A maker of alternators for small cars needs a rectifier assembly. It turns the stator's three-phase current into direct current for the 14 V system and blocks the battery when the engine stands. It also gives the regulator and warning lamp their own feed of up to 4 A, dead at standstill.

The unit sits inside the rear bracket, on two earthed seats in one plane, each 15 mm across, with axes 76 mm apart. At one axis an M8 x 1.25 output stud passes through the bracket to the battery cable. At the other, the alternator's M5 socket-head screw (ISO 4762) enters from inside. Four stator wires of 1.3 to 2 mm, three phases and the star point, are soldered on, as is the regulator's wire. The fan draws air past the unit, parallel to the stud, at about 10 m/s.

It must arrive tested, survive handling before it is bolted down, and be exchanged whole with hand tools and a soldering iron. It lives with engine vibration, road salt and starts at -40 °C.

The maker has foundry, moulding, press, machining, plating and soldering shops. Its regular suppliers cover extrusions, forgings, sintered parts, fasteners, wire goods, circuit boards and semiconductors.

| Target | Value |
|---|---|
| Yearly volume | 200,000 |
| Continuous output at 14 V | 85 A |
| Intake air at full output | up to 100 °C |
| Output voltage if the battery comes off | at most 32 V |
| Room: length x width | 105 x 60 mm |
| Depth inward from the seats | at most 33 mm |
| Stud beyond the seats | at least 26 mm |
| Mass | at most 170 g |
| Air between bare metal of opposite polarity | at least 1.2 mm |
| Stud nut / M5 screw | 13 / 4.5 Nm |
| Sideways pull on the cable | 100 N |
| Works cost | at most €8 |

## Design

**What 85 A asks for**

The diodes and the copper are sized for the full 85 A.

- Each main diode on a phase carries 85 / 3 = 28 A mean.
- Two diodes conduct in series. At 0.95 V each they lose 2 x 0.95 x 85 = 162 W. Copper and small diodes bring this to about 170 W.
- A stator wire carries 85 x √(2/3) = 69 A rms, and each diode branch 85 / √3 = 49 A.
- With a friction factor of 0.2, the M8 nut pulls 13 / (0.2 x 0.008) = 8.1 kN and the M5 screw 4.5 / (0.2 x 0.005) = 4.5 kN.

Heat and these two clamp loads settle most of the design.

**Two combs in the fan's air**

The star point has its own wire, so four pairs of diodes are worth fitting. Four sit on a live sink and four on an earthed one.

| Choice | Taken | Alternative | Why it loses |
|---|---|---|---|
| Sinks | two finned bars, diodes face to face | two flat plates square to the stud | with half the 105 x 60 opening left for air, a plate has 63 cm² on both faces; the live comb has about 95 cm² on its fin sides alone |
| Main diodes | soldered blocks, 4 mm high | press-fit buttons, 12.7 mm | 61 mm between the lugs gives a pitch of 15.2, so 2.5 mm of casting between bores, which pressing may crack |
| Phase conductors | copper strips in resin | circuit board, 70 µm copper | 3.6 mm² would need a track 51 mm wide |
| Sink blank | die casting | extruded slice | the lugs are only 6 to 8 mm thick and would be milled from the full slice, against the €8 aim |

The earthed sink also loses heat through its lugs to the bracket, so it gets 23 fins, 11 mm high at 2.5 pitch. Only air cools the live one. It gets 21 fins, 18 mm high at 3.5 pitch, on a thicker base of 6.5 mm.

The bases stand 13 mm apart. The diodes leave 6 mm between their bodies. Between bodies and board the leads are cranked into one common plane, and in front of the board the two leads of a pair meet two tabs of one strip.

The live comb stops 2 mm short of the bracket. Its base slopes away at 15° under the earthed lugs, which would otherwise cut into it; this leaves 2 mm.

**Keeping 8.1 kN out of the plastic board**

If the stud's head clamped the terminal board, the flat of its rim, 17 mm² on the plastic, would press at about 470 MPa. Hot thermoplastic creeps long before that, and the nut would loosen. So the stud has a 13 mm shoulder that bears on the live lug. The load runs through lug, spacer and earthed lug into the bracket.

- Shoulder on lug: 8,100 N / 65 mm² = 124 MPa.
- Spacer on earthed lug: 8,100 / 99 = 82 MPa, not counting the lug's arm. A glass-filled phenolic should carry this hot; an unfilled one is doubtful.
- Stud: 8,100 / 36.6 = 221 MPa. The cable pull adds 100 x 23.5 / 26.6 = 88 MPa at the first thread. Class 8.8 yields at 640 MPa.

A rolled knurl in the live lug takes the nut's torque, so nobody has to hold the head. At a radius of 4.1 mm, 13 Nm is 3.2 kN on about 34 mm² of tooth flank, or 94 MPa. The cast alloy yields at about 160 cold.

**An earth joint without plastic**

At the other axis a steel sleeve takes the screw's head and stands on the floor of a counterbore in the earthed lug. The ring under its nose bears 4,500 / 21.5 = 209 MPa. I estimate that the alloy bears about 290 there. A tube on the board lines the live lug round the sleeve.

The sleeve's collar also holds this end together before the screw is fitted. Board floor, live lug, spacer and counterbore add up to 16.7 mm, 0.3 less than the sleeve's 17 under its collar. Twelve small ribs stand 0.5 mm above the board's floor; the collar flattens them by 0.2 and stops 0.3 short of the floor. The stud's head does the same at its end. This clamps the board lightly, to keep handling loads off the diode leads.

**Five strips in one plane**

All five strips lie in one plane, 0.9 mm under each face of a 3 mm board. The outer phases use an upper track. The inner phase and the star point go down a stem to a lower track, 1.0 mm away, or 0.9 where both slant. The regulator's strip runs along the top and round the eye. Three small diodes in windows feed it from the phases, so it is dead at standstill.

**How each piece is made at 200,000 a year**

| Piece | Material | Process and what it asks |
|---|---|---|
| Two sinks | aluminium A380, nickel plated | die casting drawn along the fins: draft of 1.2 and 1.5°, 1 mm tips, ejector pads; lugs faced and bored; nickel lets solder wet |
| Terminal board | PPS-GF40 | injection moulding round the strips: draft both ways from their back face |
| Five strips | copper ETP, tinned | progressive stamping: one thickness of 1.2, 1.0 inside bends |
| Two spacers | bakelite; the glass-filled grade isn't in the model yet | compression moulding: draft, no undercut, slip fits |
| Sleeve | steel C10C, zinc | cold forming; nose knurled and ground to length |
| Stud | steel 23MnB4, zinc | cold heading, rolled knurl and thread, hardening |

Bought: eight 50 A avalanche block diodes (four with the cathode on the base, four with the anode), three SOD-64 diodes of 3 A, and Sn96.5Ag3.5 solder. The main diodes break down at 24 V, which clamps the output if the battery comes off. They are rated to 200 °C at the junction.

**Building it from the live sink outward**

1. Mould the board round the strips and solder in the three small diodes.
2. Reflow four diodes onto each sink.
3. Lay the board on the live sink, tube through lug and leads through slots.
4. Press in the stud, with the live lug supported.
5. Slip on both spacers, the stud's with epoxy in its seats.
6. Slide on the earthed sink, diodes facing.
7. Press in the sleeve; cure the epoxy with the stud's stack held shut.
8. Pinch the eight leads to their tabs, solder, and test forward drop and leakage.

**Check against the brief**

| Target | Verdict |
|---|---|
| 200,000 a year | not shown: every made piece comes from a volume process, but cycle times must be set against the shops' capacity |
| 85 A | to be tested, as the diodes' temperature limits it |
| Air at 100 °C | to be tested: estimated junction rise 75 to 85 K, so about 180 °C against 200 |
| 32 V | to be tested; 24 V avalanche diodes |
| 105 x 60 mm | met: 93.3 x 53 |
| Depth 33 mm | met: 29 |
| Stud 26 mm | met: 29.5 |
| Seats 15 mm, 76 mm apart | met: lugs 15 mm wide, axes 2 x 38 = 76 mm |
| Battery blocked | met: 14 V on diodes that break down at 24 V |
| Wires up to 2 mm | to be tested: tabs 2.2 mm wide, 3.5 mm proud of the board, the regulator's 2 mm |
| 170 g | met: 140 g |
| 1.2 mm of air | met: 1.5, from the small diodes' solder to the earthed fins |
| 13 Nm on the nut | to be tested: 221 MPa in the stud against 640, but the hot spacer and live lug may creep; the moulder must first give the spacer's creep at 82 MPa |
| 4.5 Nm on the screw | to be tested: 209 MPa under the sleeve, against an estimated 290 |
| 100 N on the cable | to be tested: 309 MPa in the stud with the nut tight, but the clamp rests on the hot spacer |
| 4 A feed | to be tested: 2.2 mm² of copper and 1.3 A in each 3 A diode, but the diodes sit in hot air |
| Handling, vibration, salt, cold | to be tested |
| Exchange | met: unsolder the wires, undo nut and screw, pull it out along the stud |
| €8 | not costed, so prices and labour must be summed before release; near-net castings, single-thickness strips and catalogue diode types serve it |

Weak spots still open:

- **Heat.** A junction limit of 150 °C would hold only up to about 70 °C intake air. I pay for 200 °C diodes instead of larger sinks.
- **Copper.** The inner phase's strip carries 69 / 3.6 = 19 A/mm² at a short neck. The bare stator tabs carry 26, less what the soldered wire takes over, and the diode leads 49 / 1.8 = 27. Their heating must be worked out; the tabs have room to keep the 4 mm of their bends.
- **The nip at the eye.** Five toleranced lengths set it: ±0.15 by root of squares, but ±0.29 if all add, which could use up the 0.2. After the ribs have set hot, I expect up to 0.02 of play at -40 °C. The ribs must stand 0.1 taller to cover the ±0.29, and the load that the play puts on the leads has to be calculated.

design.py (build123d, millimetres) builds the pieces and their assembly, and ends with product, the parts list, where each made piece names the folder of its shop programs. Its other words: bodies: what moves as one, the first standing still; joins: how the copies of a body hold; order: each copy with the way it comes from, and how far; stands: false if it is held, hung or bolted down; mounted: what a wall, door or bench holds; part_of: the larger machine; in_place: wound, tied or threaded where it sits; yearly: how many are made in a year; spec: the ratings, loads, sizes and flows of such a product; tools: tool points with their payload; tolerances: datums, sizes and fits that matter, by piece.

FILE: design.py
"""Alternator rectifier, 14 V 85 A: two finned sinks with facing diodes, a terminal board and the output stud."""
from functools import cache
from math import acos, atan2, cos, hypot, radians, sin, tan

from build123d import *


# Pieces are drawn with X along the bar, Y toward the fins and Z along the stud, from the back of the board.

# Mounting stacks
AXIS = 38                                   # each axis from the middle of the bar
LUG_D, LUG_FROM, LUG_TO = 15, 11, 18        # the negative lugs sit on the bracket at LUG_TO; only the stud passes that plane
LUG_DROP = 1.25                             # they are deeper underneath, for a wider seat on the spacers
STUD_SPACER_D, STUD_SPACER_T = 17.5, 5
EYE_SPACER_D, EYE_SPACER_T = 17, 3
STUD_BORE, LINED_BORE = 8.2, 10.7           # for the stud's knurl, and where a lug is insulated from stud or sleeve
SPIGOT_L = LUG_TO - LUG_FROM - 0.5          # the stud spacer ends inside its negative lug
SCREW_HOLE = 5.3                            # ISO 273 fine, for the alternator's ISO 4762 M5 screw, whose head bears on the sleeve
SOCKET_D, SOCKET_TO = 7.6, 15.5             # the sleeve stands on the floor of this counterbore in the negative lug
KNURL_OVER = 0.05                           # blanks for DIN 82 RAA 0.5 over their holes; the crests roll up 0.2 more
SLEEVE_D, NOSE_D, NOSE_FROM = 8, SOCKET_D + KNURL_OVER, 10.5
COLLAR_D, COLLAR_FROM, COLLAR_TO = 9.3, -2.3, -1.5
SLIP, PLAY, LEAD_IN = 0.1, 0.3, 0.2         # play of the spacers and of the board, on the diameter; broken edges
DRAFT, SEAT_DRAFT = 1, 0.5

# Heat sinks: UNDER is the diode side of a base, measured from the mounting axes
FINS, FIN_PITCH, FIN_TIP, FIN_FROM, FIN_TO = 23, 2.5, 1, 2, LUG_TO - 0.5
FIN_CORNER, TIP_R, ROOT_R, BASE_T = 1.5, 0.3, 0.5, 4.5
NEGATIVE_UNDER, NEGATIVE_FIN_H, FIN_DRAFT = 5, 11, 1.2
POSITIVE_UNDER, POSITIVE_BASE_T, POSITIVE_FIN_H, POSITIVE_DRAFT = 8, 6.5, 18, 1.5   # larger, as only air cools it
POSITIVE_FINS, POSITIVE_PITCH, POSITIVE_CORNER = 21, 3.5, 4
POSITIVE_TO = LUG_TO - 2                    # the live sink stands back from the earthed bracket
END_SLOPE = 15                              # and its base falls away under the earthed lugs
SHORT_FINS, SHORT_FIN_TO, END_FIN_TO = (-10, 0, 10), 14.5, 7.5
ARM_FROM, ARM_T = 10.5 * FIN_PITCH, 2.5
NEGATIVE_ARM = (ARM_FROM, NEGATIVE_UNDER), (ARM_FROM, NEGATIVE_UNDER + ARM_T), LUG_DROP
POSITIVE_ARM = (ARM_FROM, POSITIVE_UNDER), (POSITIVE_FINS // 2 * POSITIVE_PITCH, POSITIVE_UNDER + POSITIVE_BASE_T), 0
PAD_AT, PAD_Z, PAD_L = 4.5, 9, 6.5          # the ejector pads stand PAD_AT pitches from the middle
PIN_D, PIN_DEEP = 2.8, 0.1                  # the ejector's mark on each pad
MARK_X, MARK_D, MARK_DEEP = 30.3, 4.4, 0.3

# Diodes
STATION = 14
STATIONS = [k * STATION for k in (1.5, 0.5, -0.5, -1.5)]
WINDOWS = [STATION, 0, -STATION]
BLOCK_W, BLOCK_H, BLOCK_L, BLOCK_Z = 8.5, 4, 10, 9.8
SEAT_DEEP, SEAT_PLAY = 0.5, 0.25
LEAD_W, LEAD_T = 1.5, 1.2
BLADE_W, BLADE_TO, LEAD_KNEE, LEAD_EXIT = 3.4, 0.5, 2.8, 2.8    # the lead behind the board
LEAD_Y = (NEGATIVE_UNDER - POSITIVE_UNDER) / 2
AXIAL_D, AXIAL_L, AXIAL_Y, WIRE_D = 4.3, 4, 1, 1.35     # SOD-64
BEAD_D, BEAD_Y, BEAD_Z = 3.5, 13.5, -1.1

# Terminal board
BOARD_T, BOARD_TOP, BOARD_BOTTOM = 3, 10.5, -14.5
TOP_X, RAMP_X, EYE_D, CORNER_R = 27, 31.5, 15.5, 2
LOBE_X, LOBE_Y, LOBE_D = -35.5, -11.5, 13.5
CUP_D, CUP_TO = 17, -10.5
SQUARE, ROUND_D = 7.7, COLLAR_D + PLAY
TUBE_D, TUBE_L = LINED_BORE - PLAY, 10.5        # lines the live lug round the sleeve and centres the eye spacer
CRUSH_RIBS, CRUSH_R = 12, 0.3
GRIP, NIP = 0.1, 0.2                            # the ribs' interference on the diameter, and under each head
HEAD_GAP = 0.3                                  # each head stays clear of the floor that the ribs stand on
RIB_R, RIB_W, RIB_H, RIB_ARC = 9.9, 1, 0.8, (-50, 40)
WINDOW_W, WINDOW_BOTTOM, WINDOW_R, EAR_W = 5, -5.3, 0.6, 8.8
HOLE_X, HOLE_Y, HOLE_D = 25, 3.2, 2
INDEX_HOLE, INDEX_D = (25.8, 7), 1.2
SLOT_W, SLOT_TOP = 6.6, LEAD_Y + LEAD_T / 2 + 0.7

# Strips and their tabs
STRIP_T, BEND_R, STRIP_R, RELIEF = 1.2, 1, 0.4, 0.5
STRIP_FRONT, STRIP_BACK = -(BOARD_T + STRIP_T) / 2, -(BOARD_T - STRIP_T) / 2
PRONG_X, PRONG_W, PRONG_TIP, TAB_R = 2, 1.5, -7.4, 0.7
PRONG_ROOT = LEAD_Y - LEAD_T / 2 - STRIP_T - BEND_R
INNER_TAB, OUTER_TAB, TAB_W, TAB_ROOT, TAB_TIP = 23.2, 29, 2.2, -11.5, -6.5
PRONG_BEND_W, TAB_BEND_W = 2.4, 4               # the tabs stay wide up to the board's face
FIELD_TAB, FIELD_TIP = -39.5, -5
POST_W, POST_TOP = 2, 14.3
STUB_X, STUB_W, STUB_TOP, NOTCH_W, NOTCH_H = -22, 5, 10.7, 4.5, 1.5
UPPER, LOWER, FIELD_RUN = (-7, PRONG_ROOT - RELIEF), (-13.5, -8), (5.4, 7.2)    # edges of the buried tracks
KNEE_X, KNEE_ANGLE = 22, 25                     # where two tracks turn down to their tabs
FIELD_LANE, MITRE, SPUR = (6.5, 8.3), 3, 1.5

# Output stud: ISO 261 M8 x 1.25, for a cable lug with a hole of 8.4
THREAD_D, THREAD_PITCH, THREAD_FROM, STUD_TO, POINT = 8, 1.25, 19, 47.5, 1.2
HEAD_D, HEAD_FROM, HEAD_TO, HEAD_R = 14.6, -11, -8, 0.25
SHOULDER_D, SHANK_D, SHANK_TO = 13, 7.9, 15.5
KNURL_D, KNURL_L = STUD_BORE + KNURL_OVER, 5.6
NECK_D, NECK_AT = 7.1, 16.5                     # the thread's blank: ISO 965 6g after plating

ON_EDGE = (Align.CENTER, Align.MIN)
FROM_CORNER = (Align.MIN, Align.MIN)


def lean(depth, draft=DRAFT):
    return depth * tan(radians(draft))


def level(y):
    """A plane square to the fins' height; its own x runs along Z, its y along X."""
    return Plane.ZX.offset(y)


def drafted(sketch, plane, depth, angle=DRAFT):
    """The sketch extruded from the plane, narrowing by the angle on its way."""
    way = plane.z_dir * depth
    with BuildPart() as part:
        for face in sketch.faces():
            prism = extrude(face, abs(depth), dir=way, mode=Mode.PRIVATE).solid()
            add(prism.draft(prism.faces().sort_by(Axis(plane.origin, way))[1:-1], Plane(plane.origin, z_dir=way), angle))
    return part.part


def lug_tangent(x, y, turn, drop=0):
    """Where a line from (x, y) touches the lug's round, `drop` under the axis at +AXIS."""
    angle = atan2(y + drop, x - AXIS) + turn * acos(LUG_D / 2 / hypot(x - AXIS, y + drop))
    return AXIS + LUG_D / 2 * cos(angle), LUG_D / 2 * sin(angle) - drop


def lug_outline(arm, side):
    """A round lug with the arm that ties it to the base."""
    low, high, drop = arm
    with BuildSketch() as lug:
        Polygon(low, lug_tangent(*low, 1, drop), lug_tangent(*high, -1), high, align=None)
        with Locations((AXIS, -drop / 2)):
            SlotOverall(LUG_D + drop, LUG_D, rotation=90) if drop else Circle(LUG_D / 2)
        if side < 0:
            mirror(about=Plane.YZ, mode=Mode.REPLACE)
    return lug.sketch


def lugs(arm, places):
    """Two bored lugs: (side, from, to, bore)."""
    with BuildPart() as part:
        for side, start, end, bore in places:
            with BuildSketch(Plane.XY.offset(start)):
                add(lug_outline(arm, side))
                with Locations((side * AXIS, 0)):
                    Circle(bore / 2, mode=Mode.SUBTRACT)
            extrude(amount=end - start, dir=(0, 0, 1))
    return part.part


def mouths(part, z):
    """The rims of the bores in the lug faces at z."""
    return part.edges().filter_by(lambda edge: edge.is_closed).filter_by(Plane.XY).filter_by_position(Axis.Z, z - LEAD_IN, z + LEAD_IN)


def finned_base(under, base_t, fins, pitch, fin_h, fin_to, draft, corner):
    """A base with four diode seats on one side, and fins and two ejector pads on the other."""
    high, pads = base_t + fin_h, [(PAD_Z, side * PAD_AT * pitch) for side in (1, -1)]
    foot = FIN_TIP + 2 * lean(high, draft)
    with BuildPart() as part:
        with BuildSketch() as comb:
            with Locations((0, under)):
                Rectangle((fins - 1) * pitch, base_t, align=ON_EDGE)
                with GridLocations(pitch, 0, fins, 1):
                    Trapezoid(foot, high, 90 - draft, align=ON_EDGE)
            fillet(comb.vertices().group_by(Axis.Y)[1], ROOT_R)
            fillet(comb.vertices().group_by(Axis.Y)[-1], TIP_R)
        extrude(amount=fin_to)
        with BuildSketch(level(under), mode=Mode.PRIVATE) as pad, Locations(pads):
            Rectangle(PAD_L, pitch + foot - FIN_TIP)
            with GridLocations(PAD_L, 0, 2, 1):     # the gap ends round at each side of a pad
                Circle((pitch - foot + TIP_R) / 2, mode=Mode.SUBTRACT)
        add(drafted(pad.sketch, level(under), high, draft))
        with BuildSketch(Plane.ZY) as flank:
            with Locations(((FIN_FROM + fin_to) / 2, under)):
                Trapezoid(fin_to - FIN_FROM, high, 90 - DRAFT, align=ON_EDGE)
            fillet(flank.vertices().group_by(Axis.Y)[-1].sort_by(Axis.X)[0], corner)
        extrude(amount=AXIS, both=True, mode=Mode.INTERSECT)
        with BuildSketch(level(under + high)), Locations(pads):     # ejector marks
            Circle(PIN_D / 2)
        extrude(amount=-PIN_DEEP, mode=Mode.SUBTRACT)
        with BuildSketch(level(under)):
            with Locations([(BLOCK_Z, x) for x in STATIONS]):
                RectangleRounded(BLOCK_L + 2 * SEAT_PLAY, BLOCK_W + 2 * SEAT_PLAY, ROOT_R)
        extrude(amount=SEAT_DEEP, taper=10, mode=Mode.SUBTRACT)
    return part.part


NEGATIVE_LUGS = [(1, LUG_FROM, LUG_TO, LINED_BORE), (-1, LUG_FROM, LUG_TO, SCREW_HOLE)]
POSITIVE_LUGS = [(1, 0, LUG_FROM - EYE_SPACER_T, LINED_BORE), (-1, 0, LUG_FROM - STUD_SPACER_T, STUD_BORE)]
SLOPE_END = AXIS, POSITIVE_UNDER + lean(AXIS - ARM_FROM, END_SLOPE)


def make_negative_sink():
    flat = NEGATIVE_UNDER + ARM_T
    with BuildPart() as part:
        add(finned_base(NEGATIVE_UNDER, BASE_T, FINS, FIN_PITCH, NEGATIVE_FIN_H, FIN_TO, FIN_DRAFT, FIN_CORNER))
        # The middle fin and the two at each end stop short.
        for fins, foot, end in (SHORT_FINS, NEGATIVE_UNDER + BASE_T, SHORT_FIN_TO), ((-(FINS // 2), FINS // 2), flat, END_FIN_TO):
            with BuildSketch([Plane.ZY.offset(k * FIN_PITCH) for k in fins]):
                with Locations((end, foot)):
                    Trapezoid(FIN_TO, 2 * NEGATIVE_FIN_H, 90 + DRAFT, 90, align=FROM_CORNER)
            extrude(amount=FIN_PITCH / 2, both=True, mode=Mode.SUBTRACT)
        add(lugs(NEGATIVE_ARM, NEGATIVE_LUGS))
        with BuildSketch(Plane.XY.offset(LUG_FROM)), Locations((-AXIS, 0)):
            Circle(SOCKET_D / 2)
        extrude(amount=SOCKET_TO - LUG_FROM, mode=Mode.SUBTRACT)
        chamfer(mouths(part, LUG_FROM), LEAD_IN)
        with BuildSketch(level(flat)):      # ejector marks
            with Locations([((LUG_FROM + LUG_TO) / 2, x) for x in (MARK_X, -MARK_X)]):
                Circle(MARK_D / 2)
        extrude(amount=-MARK_DEEP, mode=Mode.SUBTRACT)
    return part.part


def make_positive_sink():
    with BuildPart() as part:
        add(finned_base(POSITIVE_UNDER, POSITIVE_BASE_T, POSITIVE_FINS, POSITIVE_PITCH, POSITIVE_FIN_H, POSITIVE_TO, POSITIVE_DRAFT, POSITIVE_CORNER))
        with BuildSketch():
            Polygon((ARM_FROM, POSITIVE_UNDER), (AXIS, POSITIVE_UNDER), SLOPE_END, align=None)
            mirror(about=Plane.YZ)
        extrude(amount=POSITIVE_TO, dir=(0, 0, 1), mode=Mode.SUBTRACT)
        add(lugs(POSITIVE_ARM, POSITIVE_LUGS))
        chamfer(mouths(part, 0), 2 * LEAD_IN)       # room for the burr that the stud's knurl raises
    return part.part


def tooth(x, width, foot, top):
    """Four corners of a tooth on a track's upper edge, from right to left."""
    return [(x + width / 2, foot), (x + width / 2, top), (x - width / 2, top), (x - width / 2, foot)]


def phase_layout(station, window=None):
    """The buried outline of a stator strip, and its tabs (x, root, width in the bend, width, tip, way). A spur reaches the window."""
    side, middle = (1 if station > 0 else -1), abs(station)
    outer = middle > STATION
    tab, stem, neck = (OUTER_TAB if outer else INNER_TAB), PRONG_X + PRONG_BEND_W / 2, TAB_ROOT + RELIEF
    left, right, prongs = tab - TAB_BEND_W / 2, tab + TAB_BEND_W / 2, [middle + PRONG_X, middle - PRONG_X]
    fork = [p for x in prongs for p in tooth(x, PRONG_BEND_W, UPPER[1], PRONG_ROOT)]
    spur = [] if window is None else [(abs(window) - SPUR, UPPER[1]), (abs(window) - SPUR, UPPER[0])]
    if outer:       # along the upper track, which widens toward the tab
        points = fork + spur + [(KNEE_X, UPPER[0]), (left, UPPER[0] - lean(left - KNEE_X, KNEE_ANGLE)), (left, TAB_ROOT), (right, TAB_ROOT),
                                (right, UPPER[1] - MITRE), (right - MITRE, UPPER[1])]
    else:           # down a stem, then along the lower track, which is notched beside the tab's bend
        points = fork[1:] + spur + [(middle - stem, UPPER[0])] if spur else fork[1:-1]
        points += [(middle - stem, LOWER[0]), (left - MITRE, LOWER[0]), (left - STRIP_T, neck), (left, neck), (left, TAB_ROOT), (right, TAB_ROOT),
                   (right, LOWER[1] - lean(right - KNEE_X, KNEE_ANGLE)), (KNEE_X, LOWER[1]), (middle + stem, LOWER[1])]
    tabs = [(side * x, PRONG_ROOT, PRONG_BEND_W, PRONG_W, PRONG_TIP, 1) for x in prongs] + [(side * tab, TAB_ROOT, TAB_BEND_W, TAB_W, TAB_TIP, -1)]
    return [(side * x, y) for x, y in points][::side], tabs


def field_layout():
    """The D+ strip: along the top past three solder posts and a bare stub, then round the eye to the regulator's tab."""
    (low, high), (near, far) = FIELD_RUN, FIELD_LANE
    left, right, foot, outer_mitre = FIELD_TAB - TAB_W / 2, FIELD_TAB + TAB_W / 2, -far - RELIEF, MITRE + 1
    points = [p for x in WINDOWS for p in tooth(x, POST_W, high, POST_TOP)][1:] + tooth(STUB_X, STUB_W, high, STUB_TOP)
    points += [(near - AXIS + outer_mitre, high), (near - AXIS, high - outer_mitre), (near - AXIS, MITRE - near), (near - AXIS - MITRE, -near),
               (left, -near), (left, foot), (right, foot), (right, -far),
               (far - AXIS - outer_mitre, -far), (far - AXIS, outer_mitre - far), (far - AXIS, low - MITRE), (far - AXIS + MITRE, low),
               (STATION + POST_W / 2, low)]
    return points, [(FIELD_TAB, foot, TAB_W, TAB_W, FIELD_TIP, -1)]


U_LAYOUT = phase_layout(STATIONS[0], WINDOWS[0])
V_LAYOUT = phase_layout(STATIONS[1], WINDOWS[1])
STAR_LAYOUT = phase_layout(STATIONS[2])
W_LAYOUT = phase_layout(STATIONS[3], WINDOWS[2])
FIELD_LAYOUT = field_layout()


def bent_tab(bend_w, width, tip):
    """A tab that leaves the strip toward +Y and turns out through the board's face."""
    with BuildPart() as part:
        with BuildSketch(Plane.YZ):
            with Locations((0, STRIP_FRONT - BEND_R)):
                Circle(BEND_R + STRIP_T)
                Circle(BEND_R, mode=Mode.SUBTRACT)
                Rectangle(BOARD_T, BOARD_T, align=FROM_CORNER, mode=Mode.INTERSECT)
        extrude(amount=bend_w / 2, both=True)
        with BuildSketch(Plane.YZ), Locations((BEND_R, tip)):
            Rectangle(STRIP_T, STRIP_FRONT - BEND_R - tip, align=FROM_CORNER)
        extrude(amount=width / 2, both=True)
        fillet(part.edges().filter_by(Axis.Y).group_by(Axis.Z)[0], TAB_R)
    return part.part


def strip(points, tabs):
    roots = [root for _, root, *_ in tabs]
    with BuildPart() as part:
        with BuildSketch(Plane.XY.offset(STRIP_FRONT)) as flat:
            Polygon(*points, align=None)
            fillet([v for v in flat.vertices() if all(abs(v.Y - root) > 0.01 for root in roots)], STRIP_R)
        extrude(amount=STRIP_T)
        for x, root, bend_w, width, tip, way in tabs:
            with Locations(Location((x, root), 90 - 90 * way)):
                add(bent_tab(bend_w, width, tip))
    return part.part


@cache
def make_u_strip():
    return strip(*U_LAYOUT)


@cache
def make_v_strip():
    return strip(*V_LAYOUT)


@cache
def make_w_strip():
    return strip(*W_LAYOUT)


@cache
def make_star_strip():
    return strip(*STAR_LAYOUT)


@cache
def make_field_strip():
    return strip(*FIELD_LAYOUT)


def strips():
    return [make_u_strip(), make_v_strip(), make_star_strip(), make_w_strip(), make_field_strip()]


def crush_ribs(x, shaft, head):
    """V ribs that grip stud or sleeve. As that seats on its lug, its head at Z = `head` flattens their tips and clamps the board."""
    with BuildPart() as part:
        with BuildSketch(), Locations((x, 0)), PolarLocations((shaft - GRIP) / 2 + CRUSH_R, CRUSH_RIBS):
            RegularPolygon(CRUSH_R, 4)
        extrude(amount=head - NIP)
        chamfer(part.edges().group_by(Axis.Z)[0], LEAD_IN / 2)
    return part.part


def board_body():
    """The board without the room for its strips, drafted both ways from their back face."""
    face, parting, depths = Plane.XY.offset(-BOARD_T), Plane.XY.offset(STRIP_BACK), (-STRIP_BACK, -BOARD_T - STRIP_BACK)
    cup_floor, eye_floor = HEAD_TO + HEAD_GAP, COLLAR_TO + HEAD_GAP
    with BuildPart() as part:
        with BuildSketch(parting, mode=Mode.PRIVATE) as plate:
            half = [(RAMP_X, BOARD_BOTTOM), (AXIS, -EYE_D / 2), (AXIS, EYE_D / 2), (RAMP_X, EYE_D / 2), (TOP_X, BOARD_TOP)]
            Polygon(*half, *[(-x, y) for x, y in reversed(half)], align=None)
            fillet(plate.vertices().filter_by_position(Axis.X, -RAMP_X, RAMP_X), CORNER_R)
            for x, y, d in (AXIS, 0, EYE_D), (-AXIS, 0, EYE_D), (LOBE_X, LOBE_Y, LOBE_D):
                with Locations((x, y)):
                    Circle(d / 2)
            nooks = (-AXIS - CORNER_R, -EYE_D / 2, 0), (-RAMP_X + CORNER_R, BOARD_BOTTOM, 0)
            fillet([plate.vertices().sort_by_distance(nook)[0] for nook in nooks], CORNER_R)
        for depth in depths:
            add(drafted(plate.sketch, parting, depth))
        # Cup round the stud's head and shoulder, and tube round the sleeve
        for end in 0, CUP_TO:
            with BuildSketch(parting), Locations((AXIS, 0)):
                Circle(CUP_D / 2)
            extrude(amount=end - STRIP_BACK, taper=DRAFT)
        with BuildSketch(), Locations((-AXIS, 0)):
            Circle(TUBE_D / 2)
        extrude(amount=TUBE_L, taper=SEAT_DRAFT)
        for x, d, mouth, floor in (AXIS, SHOULDER_D, 0, cup_floor), (AXIS, HEAD_D, CUP_TO, cup_floor), (-AXIS, SLEEVE_D, TUBE_L, eye_floor):
            with BuildSketch(Plane.XY.offset(mouth)), Locations((x, 0)):
                Circle((d + PLAY) / 2 + lean(abs(floor - mouth), SEAT_DRAFT))
            extrude(amount=floor - mouth, taper=SEAT_DRAFT, mode=Mode.SUBTRACT)
        with BuildSketch(face), Locations((-AXIS, 0)):      # eye
            Rectangle(SQUARE, SQUARE, rotation=45)
            Circle(ROUND_D / 2)
        extrude(amount=BOARD_T + eye_floor, taper=SEAT_DRAFT, mode=Mode.SUBTRACT)
        add(crush_ribs(AXIS, SHOULDER_D, HEAD_TO))
        add(crush_ribs(-AXIS, SLEEVE_D, COLLAR_TO))
        # A curved rib beside each mounting axis
        with BuildSketch(face):
            with BuildLine(mode=Mode.PRIVATE):
                arc = CenterArc((-AXIS, 0), RIB_R, RIB_ARC[0], RIB_ARC[1] - RIB_ARC[0])
            SlotArc(arc.edge(), RIB_W)
        mirror(extrude(amount=RIB_H, dir=(0, 0, -1), taper=DRAFT), about=Plane.YZ)
        # Windows for the field diodes, slots for the power diodes' leads, and three small holes
        with BuildSketch(parting, mode=Mode.PRIVATE) as openings:
            with Locations([(x, WINDOW_BOTTOM) for x in WINDOWS]):
                RectangleRounded(WINDOW_W, HOLE_Y - WINDOW_BOTTOM, WINDOW_R, align=ON_EDGE)
            with Locations([(x, HOLE_Y) for x in WINDOWS]):
                SlotOverall(EAR_W, HOLE_D)
            with Locations([(x, WINDOW_BOTTOM) for x in STATIONS]):
                RectangleRounded(SLOT_W, SLOT_TOP - WINDOW_BOTTOM, STRIP_R, align=ON_EDGE)
            with Locations((HOLE_X, HOLE_Y), (-HOLE_X, HOLE_Y)):
                Circle(HOLE_D / 2)
            with Locations(INDEX_HOLE):
                Circle(INDEX_D / 2)
        for depth in depths:
            add(drafted(openings.sketch, parting, depth, -DRAFT), mode=Mode.SUBTRACT)
        with BuildSketch(), Locations([(x, UPPER[0]) for x in WINDOWS]):    # grooves for the field diodes' leads
            Rectangle(POST_W, POST_TOP - UPPER[0], align=ON_EDGE)
        extrude(amount=STRIP_BACK, mode=Mode.SUBTRACT)
        with BuildSketch(face), Locations((STUB_X, BOARD_TOP - NOTCH_H)):   # notch that bares the stub
            Rectangle(NOTCH_W, NOTCH_H, align=ON_EDGE)
        extrude(amount=BOARD_T / 2, mode=Mode.SUBTRACT)
    return part.part


def make_terminal_board():
    with BuildPart() as part:
        add(board_body())
        add(strips(), mode=Mode.SUBTRACT)
    return part.part


def spacer(flange_d, flange_t, shaft, spigot_l=0):
    """A flange under Z = 0, with or without a spigot above it. Its seats have play, as phenolic bears no press fit."""
    bore, root = (shaft + SLIP) / 2, (LINED_BORE - SLIP) / 2
    spigot = [(root, 0), (root - lean(spigot_l, SEAT_DRAFT), spigot_l)] if spigot_l else []
    with BuildPart() as part:
        with BuildSketch(Plane.XZ) as section:
            Polygon((bore + lean(flange_t + spigot_l, SEAT_DRAFT), -flange_t), (flange_d / 2 - lean(flange_t), -flange_t), (flange_d / 2, 0),
                    *spigot, (bore, spigot_l), align=None)
            fillet(section.vertices().sort_by(Axis.X)[-2], flange_t / 8)
            for corner in spigot:
                fillet(section.vertices().sort_by_distance(corner)[0], LEAD_IN)
        revolve(axis=Axis.Z)
    return part.part


def make_stud_spacer():
    return spacer(STUD_SPACER_D, STUD_SPACER_T, THREAD_D, SPIGOT_L)


def make_eye_spacer():
    return spacer(EYE_SPACER_D, EYE_SPACER_T, TUBE_D)


def make_sleeve():      # unites the eye's stack, and takes the screw's load past the plastics to the earth lug
    with BuildPart() as part:
        with BuildSketch(Plane.XZ):
            Polygon((SCREW_HOLE / 2, COLLAR_FROM), (COLLAR_D / 2, COLLAR_FROM), (COLLAR_D / 2, COLLAR_TO), (SLEEVE_D / 2, COLLAR_TO),
                    (SLEEVE_D / 2, NOSE_FROM - 2 * LEAD_IN), (NOSE_D / 2, NOSE_FROM), (NOSE_D / 2, SOCKET_TO - LEAD_IN),
                    ((NOSE_D - LEAD_IN) / 2, SOCKET_TO), (SCREW_HOLE / 2, SOCKET_TO), align=None)
        revolve(axis=Axis.Z)
    return part.part


def make_stud():
    """The shoulder bears on the positive lug, so that the head nips the board but the nut's load does not pass through it."""
    with BuildPart() as part:
        with BuildSketch(Plane.XZ) as section:
            Polygon((0, HEAD_FROM), (HEAD_D / 2, HEAD_FROM), (HEAD_D / 2, HEAD_TO), (SHOULDER_D / 2, HEAD_TO),
                    (SHOULDER_D / 2, -LEAD_IN), ((SHOULDER_D - LEAD_IN) / 2, 0),
                    (KNURL_D / 2, 0), (KNURL_D / 2, KNURL_L), (SHANK_D / 2, KNURL_L + LEAD_IN), (SHANK_D / 2, SHANK_TO),
                    (NECK_D / 2, NECK_AT), (NECK_D / 2, THREAD_FROM),
                    (THREAD_D / 2, THREAD_FROM + (THREAD_D - NECK_D) / 2), (THREAD_D / 2, STUD_TO - POINT),
                    (THREAD_D / 2 - POINT, STUD_TO), (0, STUD_TO), align=None)
            fillet([*section.vertices().group_by(Axis.X)[-1], section.vertices().sort_by_distance((KNURL_D / 2, 0))[0]], HEAD_R)
        revolve(axis=Axis.Z)
    return part.part


def make_power_diode():
    """A block diode with its solder base on Y = 0, and a flat lead that is cranked to the board's tab."""
    rise = NEGATIVE_UNDER + SEAT_DEEP - LEAD_Y
    with BuildPart() as part:
        with BuildSketch(Plane.YZ.offset(PRONG_X)) as lead:
            low, t = LEAD_EXIT, LEAD_T / 2
            Polygon((low - t, BLOCK_Z), (low - t, LEAD_KNEE - t), (rise - t, LEAD_KNEE - t), (rise - t, PRONG_TIP),
                    (rise + t, PRONG_TIP), (rise + t, LEAD_KNEE + t), (low + t, LEAD_KNEE + t), (low + t, BLOCK_Z), align=None)
            knees = lead.vertices().filter_by_position(Axis.Y, 0, LEAD_KNEE + LEAD_T).sort_by(Axis.X)
            fillet(knees[1:3], t)
            fillet(knees[::3], t + LEAD_T)
        extrude(amount=BLADE_W / 2, both=True)
        with BuildSketch(Plane.XY.offset(BLADE_TO)), Locations((PRONG_X, rise)), GridLocations(LEAD_W + BLADE_W, 0, 2, 1):
            Rectangle(BLADE_W, BLADE_W)
        extrude(amount=PRONG_TIP - BLADE_TO, mode=Mode.SUBTRACT)
        fillet(part.edges().filter_by(Axis.Y).group_by(Axis.Z)[0], TAB_R)
        with Locations((0, BLOCK_H / 2, BLOCK_Z)):
            Box(BLOCK_W, BLOCK_H, BLOCK_L)
    return part.part


@cache
def make_field_diode():
    """An axial diode along Y, with its cathode up and its leads cut to length."""
    with BuildPart() as part:
        with BuildSketch(level(AXIAL_Y)):
            Circle(AXIAL_D / 2)
        extrude(amount=AXIAL_L / 2, both=True)
        fillet(part.edges().filter_by(GeomType.CIRCLE), AXIAL_L / 3)
        with BuildSketch(level(UPPER[0])):
            Circle(WIRE_D / 2)
        extrude(amount=POST_TOP - UPPER[0])
    return part.part


def make_solder_bead():
    """The drop of solder round a post and the lead that lies on its back."""
    with BuildPart() as part:
        with Locations((0, 0, BEAD_Z - STRIP_BACK)):
            Sphere(BEAD_D / 2, rotation=(90, 0, 0))
        with BuildSketch(level(POST_TOP - BEAD_Y)):
            SlotOverall(2 * WIRE_D, WIRE_D)
            split(bisect_by=Plane.YZ)
            with Locations((-STRIP_T / 2, 0)):
                Rectangle(STRIP_T, POST_W)
        extrude(amount=-BEAD_D, mode=Mode.SUBTRACT)
    return part.part


AXIS_HEIGHT = POSITIVE_UNDER + POSITIVE_BASE_T + POSITIVE_FIN_H
BAR = Pos(0, 0, AXIS_HEIGHT) * Plane.YZ.location    # lying on the positive sink's fins, the stud along +x

if __name__ == "__main__":
    power_diode, bead = make_power_diode(), make_solder_bead()
    assembly = Compound(children=[
        BAR * Rot(0, 0, 180) * make_positive_sink(),  # Positive sink-1
        BAR * make_negative_sink(),  # Negative sink-1
        *[BAR * Pos(x, -POSITIVE_UNDER - SEAT_DEEP) * power_diode for x in STATIONS],  # Positive diode
        *[BAR * Pos(x, NEGATIVE_UNDER + SEAT_DEEP) * Rot(0, 0, 180) * power_diode for x in STATIONS],  # Negative diode
        BAR * Pos(AXIS, 0, LUG_FROM) * make_stud_spacer(),  # Stud spacer-1
        BAR * Pos(-AXIS, 0, LUG_FROM) * make_eye_spacer(),  # Eye spacer-1
        BAR * Pos(-AXIS, 0) * make_sleeve(),  # Sleeve-1
        BAR * make_terminal_board(),  # Terminal board-1
        BAR * make_u_strip(),  # U strip-1
        BAR * make_v_strip(),  # V strip-1
        BAR * make_w_strip(),  # W strip-1
        BAR * make_star_strip(),  # Star strip-1
        BAR * make_field_strip(),  # Field strip-1
        *[BAR * Pos(x, 0, STRIP_BACK + WIRE_D / 2) * make_field_diode() for x in WINDOWS],  # Field diode
        *[BAR * Pos(x, BEAD_Y, STRIP_BACK) * bead for x in WINDOWS],  # Solder bead
        BAR * Pos(AXIS, 0) * make_stud(),  # Stud-1
    ])


def copies(name, count):
    return [f"{name}-{k + 1}" for k in range(count)]


def held(face, band, *datums):
    return {"datums": list(datums), "features": [{"at": face, "place": band}]}


STATOR_STRIPS = ["U strip-1", "V strip-1", "Star strip-1", "W strip-1"]
PHASE_STRIPS = ["U strip-1", "V strip-1", "W strip-1"]
POSITIVE_DIODES, NEGATIVE_DIODES = copies("Positive diode", len(STATIONS)), copies("Negative diode", len(STATIONS))
FIELD_DIODES, BEADS = copies("Field diode", len(WINDOWS)), copies("Solder bead", len(WINDOWS))
CASTING = {"material": "aluminium A380", "finish": "nickel"}
PHENOLIC = {"material": "bakelite", "finish": "#45222a plastic"}
TINNED = {"material": "copper ETP", "finish": "tin"}
BLOCK = {"material": "copper", "finish": "tin", "grams": 1.8}       # only base and lead are tinned copper; the body is black epoxy
ON_LUG, ON_COLLAR, ON_NOSE = (LUG_D + LINED_BORE) / 4, (COLLAR_D + SLEEVE_D) / 4, (SOCKET_D + SCREW_HOLE) / 4     # radii of the eye's seats

product = {
    "name": "Alternator rectifier assembly",
    "part_of": "car alternator",
    "yearly": 200000,
    "pieces": {
        "Positive sink": {"folder": "positive_sink", **CASTING},
        "Negative sink": {"folder": "negative_sink", **CASTING},
        "Terminal board": {"folder": "terminal_board", "material": "PPS-GF40", "finish": "#8a7d72 plastic"},
        "U strip": {"folder": "u_strip", **TINNED},
        "V strip": {"folder": "v_strip", **TINNED},
        "W strip": {"folder": "w_strip", **TINNED},
        "Star strip": {"folder": "star_strip", **TINNED},
        "Field strip": {"folder": "field_strip", **TINNED},
        "Stud spacer": {"folder": "stud_spacer", **PHENOLIC},
        "Eye spacer": {"folder": "eye_spacer", **PHENOLIC},
        "Sleeve": {"folder": "sleeve", "material": "cold-heading steel C10C", "finish": "#1e1a1c zinc steel"},     # black passivated
        "Stud": {"folder": "stud", "material": "bolt steel 23MnB4", "finish": "#968a66 zinc steel",     # class 8.8, yellow passivated
                 "threads": [{"male": True, "d": THREAD_D, "pitch": THREAD_PITCH, "from": [0, 0, THREAD_FROM], "to": [0, 0, STUD_TO - POINT]}]},
        "Positive diode": {"bought": "avalanche block diode 50 A 24 V, 0.95 V at 100 A, 0.6 K/W, 45 W at most, junction to 200 C, cathode on base, formed lead", **BLOCK},
        "Negative diode": {"bought": "avalanche block diode 50 A 24 V, 0.95 V at 100 A, 0.6 K/W, 45 W at most, junction to 200 C, anode on base, formed lead", **BLOCK},
        "Field diode": {"bought": "sintered-glass rectifier diode SOD-64, 3 A 200 V", "grams": 0.4,
                        "material": "copper", "finish": "dark grey plastic"},   # a glass bead on tinned copper leads
        "Solder bead": {"bought": "solder wire Sn96.5Ag3.5, flux cored", "material": "tin", "finish": "tin", "grams": 0.1},    # drawn as melted
    },
    "tolerances": {     # the five lengths that set the collar's nip on the board's ribs
        "Terminal board": held([-AXIS, ROUND_D / 2, COLLAR_TO + HEAD_GAP], 0.12, [-AXIS, ON_LUG, 0], [AXIS, 0, -BOARD_T], [-AXIS, TUBE_D / 2, 1]),
        "Positive sink": held([AXIS, ON_LUG, LUG_FROM - EYE_SPACER_T], 0.05, [AXIS, ON_LUG, 0], [-AXIS, 0, 1], [AXIS, 0, 1]),
        "Eye spacer": held([0, ON_LUG, -EYE_SPACER_T], 0.05, [0, ON_LUG, 0]),
        "Negative sink": held([-AXIS, ON_NOSE, SOCKET_TO], 0.05, [-AXIS, ON_LUG, LUG_FROM], [AXIS, 0, LUG_FROM + 1], [-AXIS, 0, LUG_FROM + 1]),
        "Sleeve": held([0, ON_NOSE, SOCKET_TO], 0.02, [0, ON_COLLAR, COLLAR_TO]),
    },
    "stands": False,
    "mounted": ["Negative sink-1"],     # its lugs are bolted to the alternator's rear bracket, which earths it
    "bodies": {"rectifier": ["Positive sink-1"]},
    "joins": [
        *[[copy, "Terminal board-1", "overmould"] for copy in STATOR_STRIPS + ["Field strip-1"]],
        *[[diode, "Positive sink-1", "solder"] for diode in POSITIVE_DIODES],     # reflowed on the nickel plate
        *[[diode, "Negative sink-1", "solder"] for diode in NEGATIVE_DIODES],
        *[[diode, copy, "solder"] for diode, copy in zip(POSITIVE_DIODES + NEGATIVE_DIODES, 2 * STATOR_STRIPS)],
        *[[diode, copy, "solder"] for diode, copy in zip(FIELD_DIODES, PHASE_STRIPS)],
        *[[copy, "Field strip-1", "solder"] for copy in FIELD_DIODES + BEADS],
        *[[bead, diode, "solder"] for bead, diode in zip(BEADS, FIELD_DIODES)],
        ["Stud-1", "Positive sink-1", "press"],     # both knurls cut their own splines; drawn plain at their blanks' size
        ["Sleeve-1", "Negative sink-1", "press"],   # its collar holds board, positive lug and eye spacer against the negative lug
        ["Stud-1", "Terminal board-1", "press"],    # both in the board's crush ribs
        ["Sleeve-1", "Terminal board-1", "press"],
        ["Stud spacer-1", "Stud-1", "glue"],        # epoxy in both seats seals them, and holds this end until the nut clamps it
        ["Stud spacer-1", "Negative sink-1", "glue"],
    ],
    "order": [
        {"put": ["Positive sink-1"]},
        {"put": POSITIVE_DIODES, "from": [0, 0, 1], "travel": 20},
        {"group": "board", "steps": [
            {"put": STATOR_STRIPS + ["Field strip-1"]},
            {"put": ["Terminal board-1"], "from": [-1, 0, 0], "travel": 25},
            {"put": FIELD_DIODES, "from": [1, 0, 0], "travel": 20},
            {"put": BEADS, "in_place": "poured"}]},     # melted on with an iron
        {"put": ["@board"], "from": [-1, 0, 0], "travel": 25},
        {"put": ["Stud-1"], "from": [-1, 0, 0], "travel": 65},
        {"put": ["Stud spacer-1", "Eye spacer-1"], "from": [1, 0, 0], "travel": 50},
        {"group": "negative", "steps": [
            {"put": ["Negative sink-1"]},
            {"put": NEGATIVE_DIODES, "from": [0, 0, -1], "travel": 20}]},
        {"put": ["@negative"], "from": [1, 0, 0], "travel": 60},
        {"put": ["Sleeve-1"], "from": [-1, 0, 0], "travel": 30},    # the eight leads are then pinched to their tabs and soldered
    ],
    "spec": {"volts": 14, "amps": 85, "ka": 0.4, "watts_lost": 170, "cooling": "forced air from the alternator's fan",
             "grams": 140,
             "mates": [["Stud-1", "stud M8"]],      # the cable lug sits outside the bracket, on the alternator's own bush and nut
             "loads": [{"on": "Stud-1", "newtons": 8100, "way": [1, 0, 0]},      # its nut at 13 Nm
                       {"on": "Sleeve-1", "newtons": 4500, "way": [1, 0, 0]},    # the mounting screw at 4.5 Nm
                       {"on": "Stud-1", "newtons": 100, "way": [0, 0, 1], "at": [STUD_TO - 5, AXIS, AXIS_HEIGHT]}],     # a tug on the cable
             "swap": {"pull": [-1, 0, 0], "grip": "Terminal board-1", "release": "stator and regulator wires, stud nut and mounting screw",
                      "live": False, "tools": True}},
}
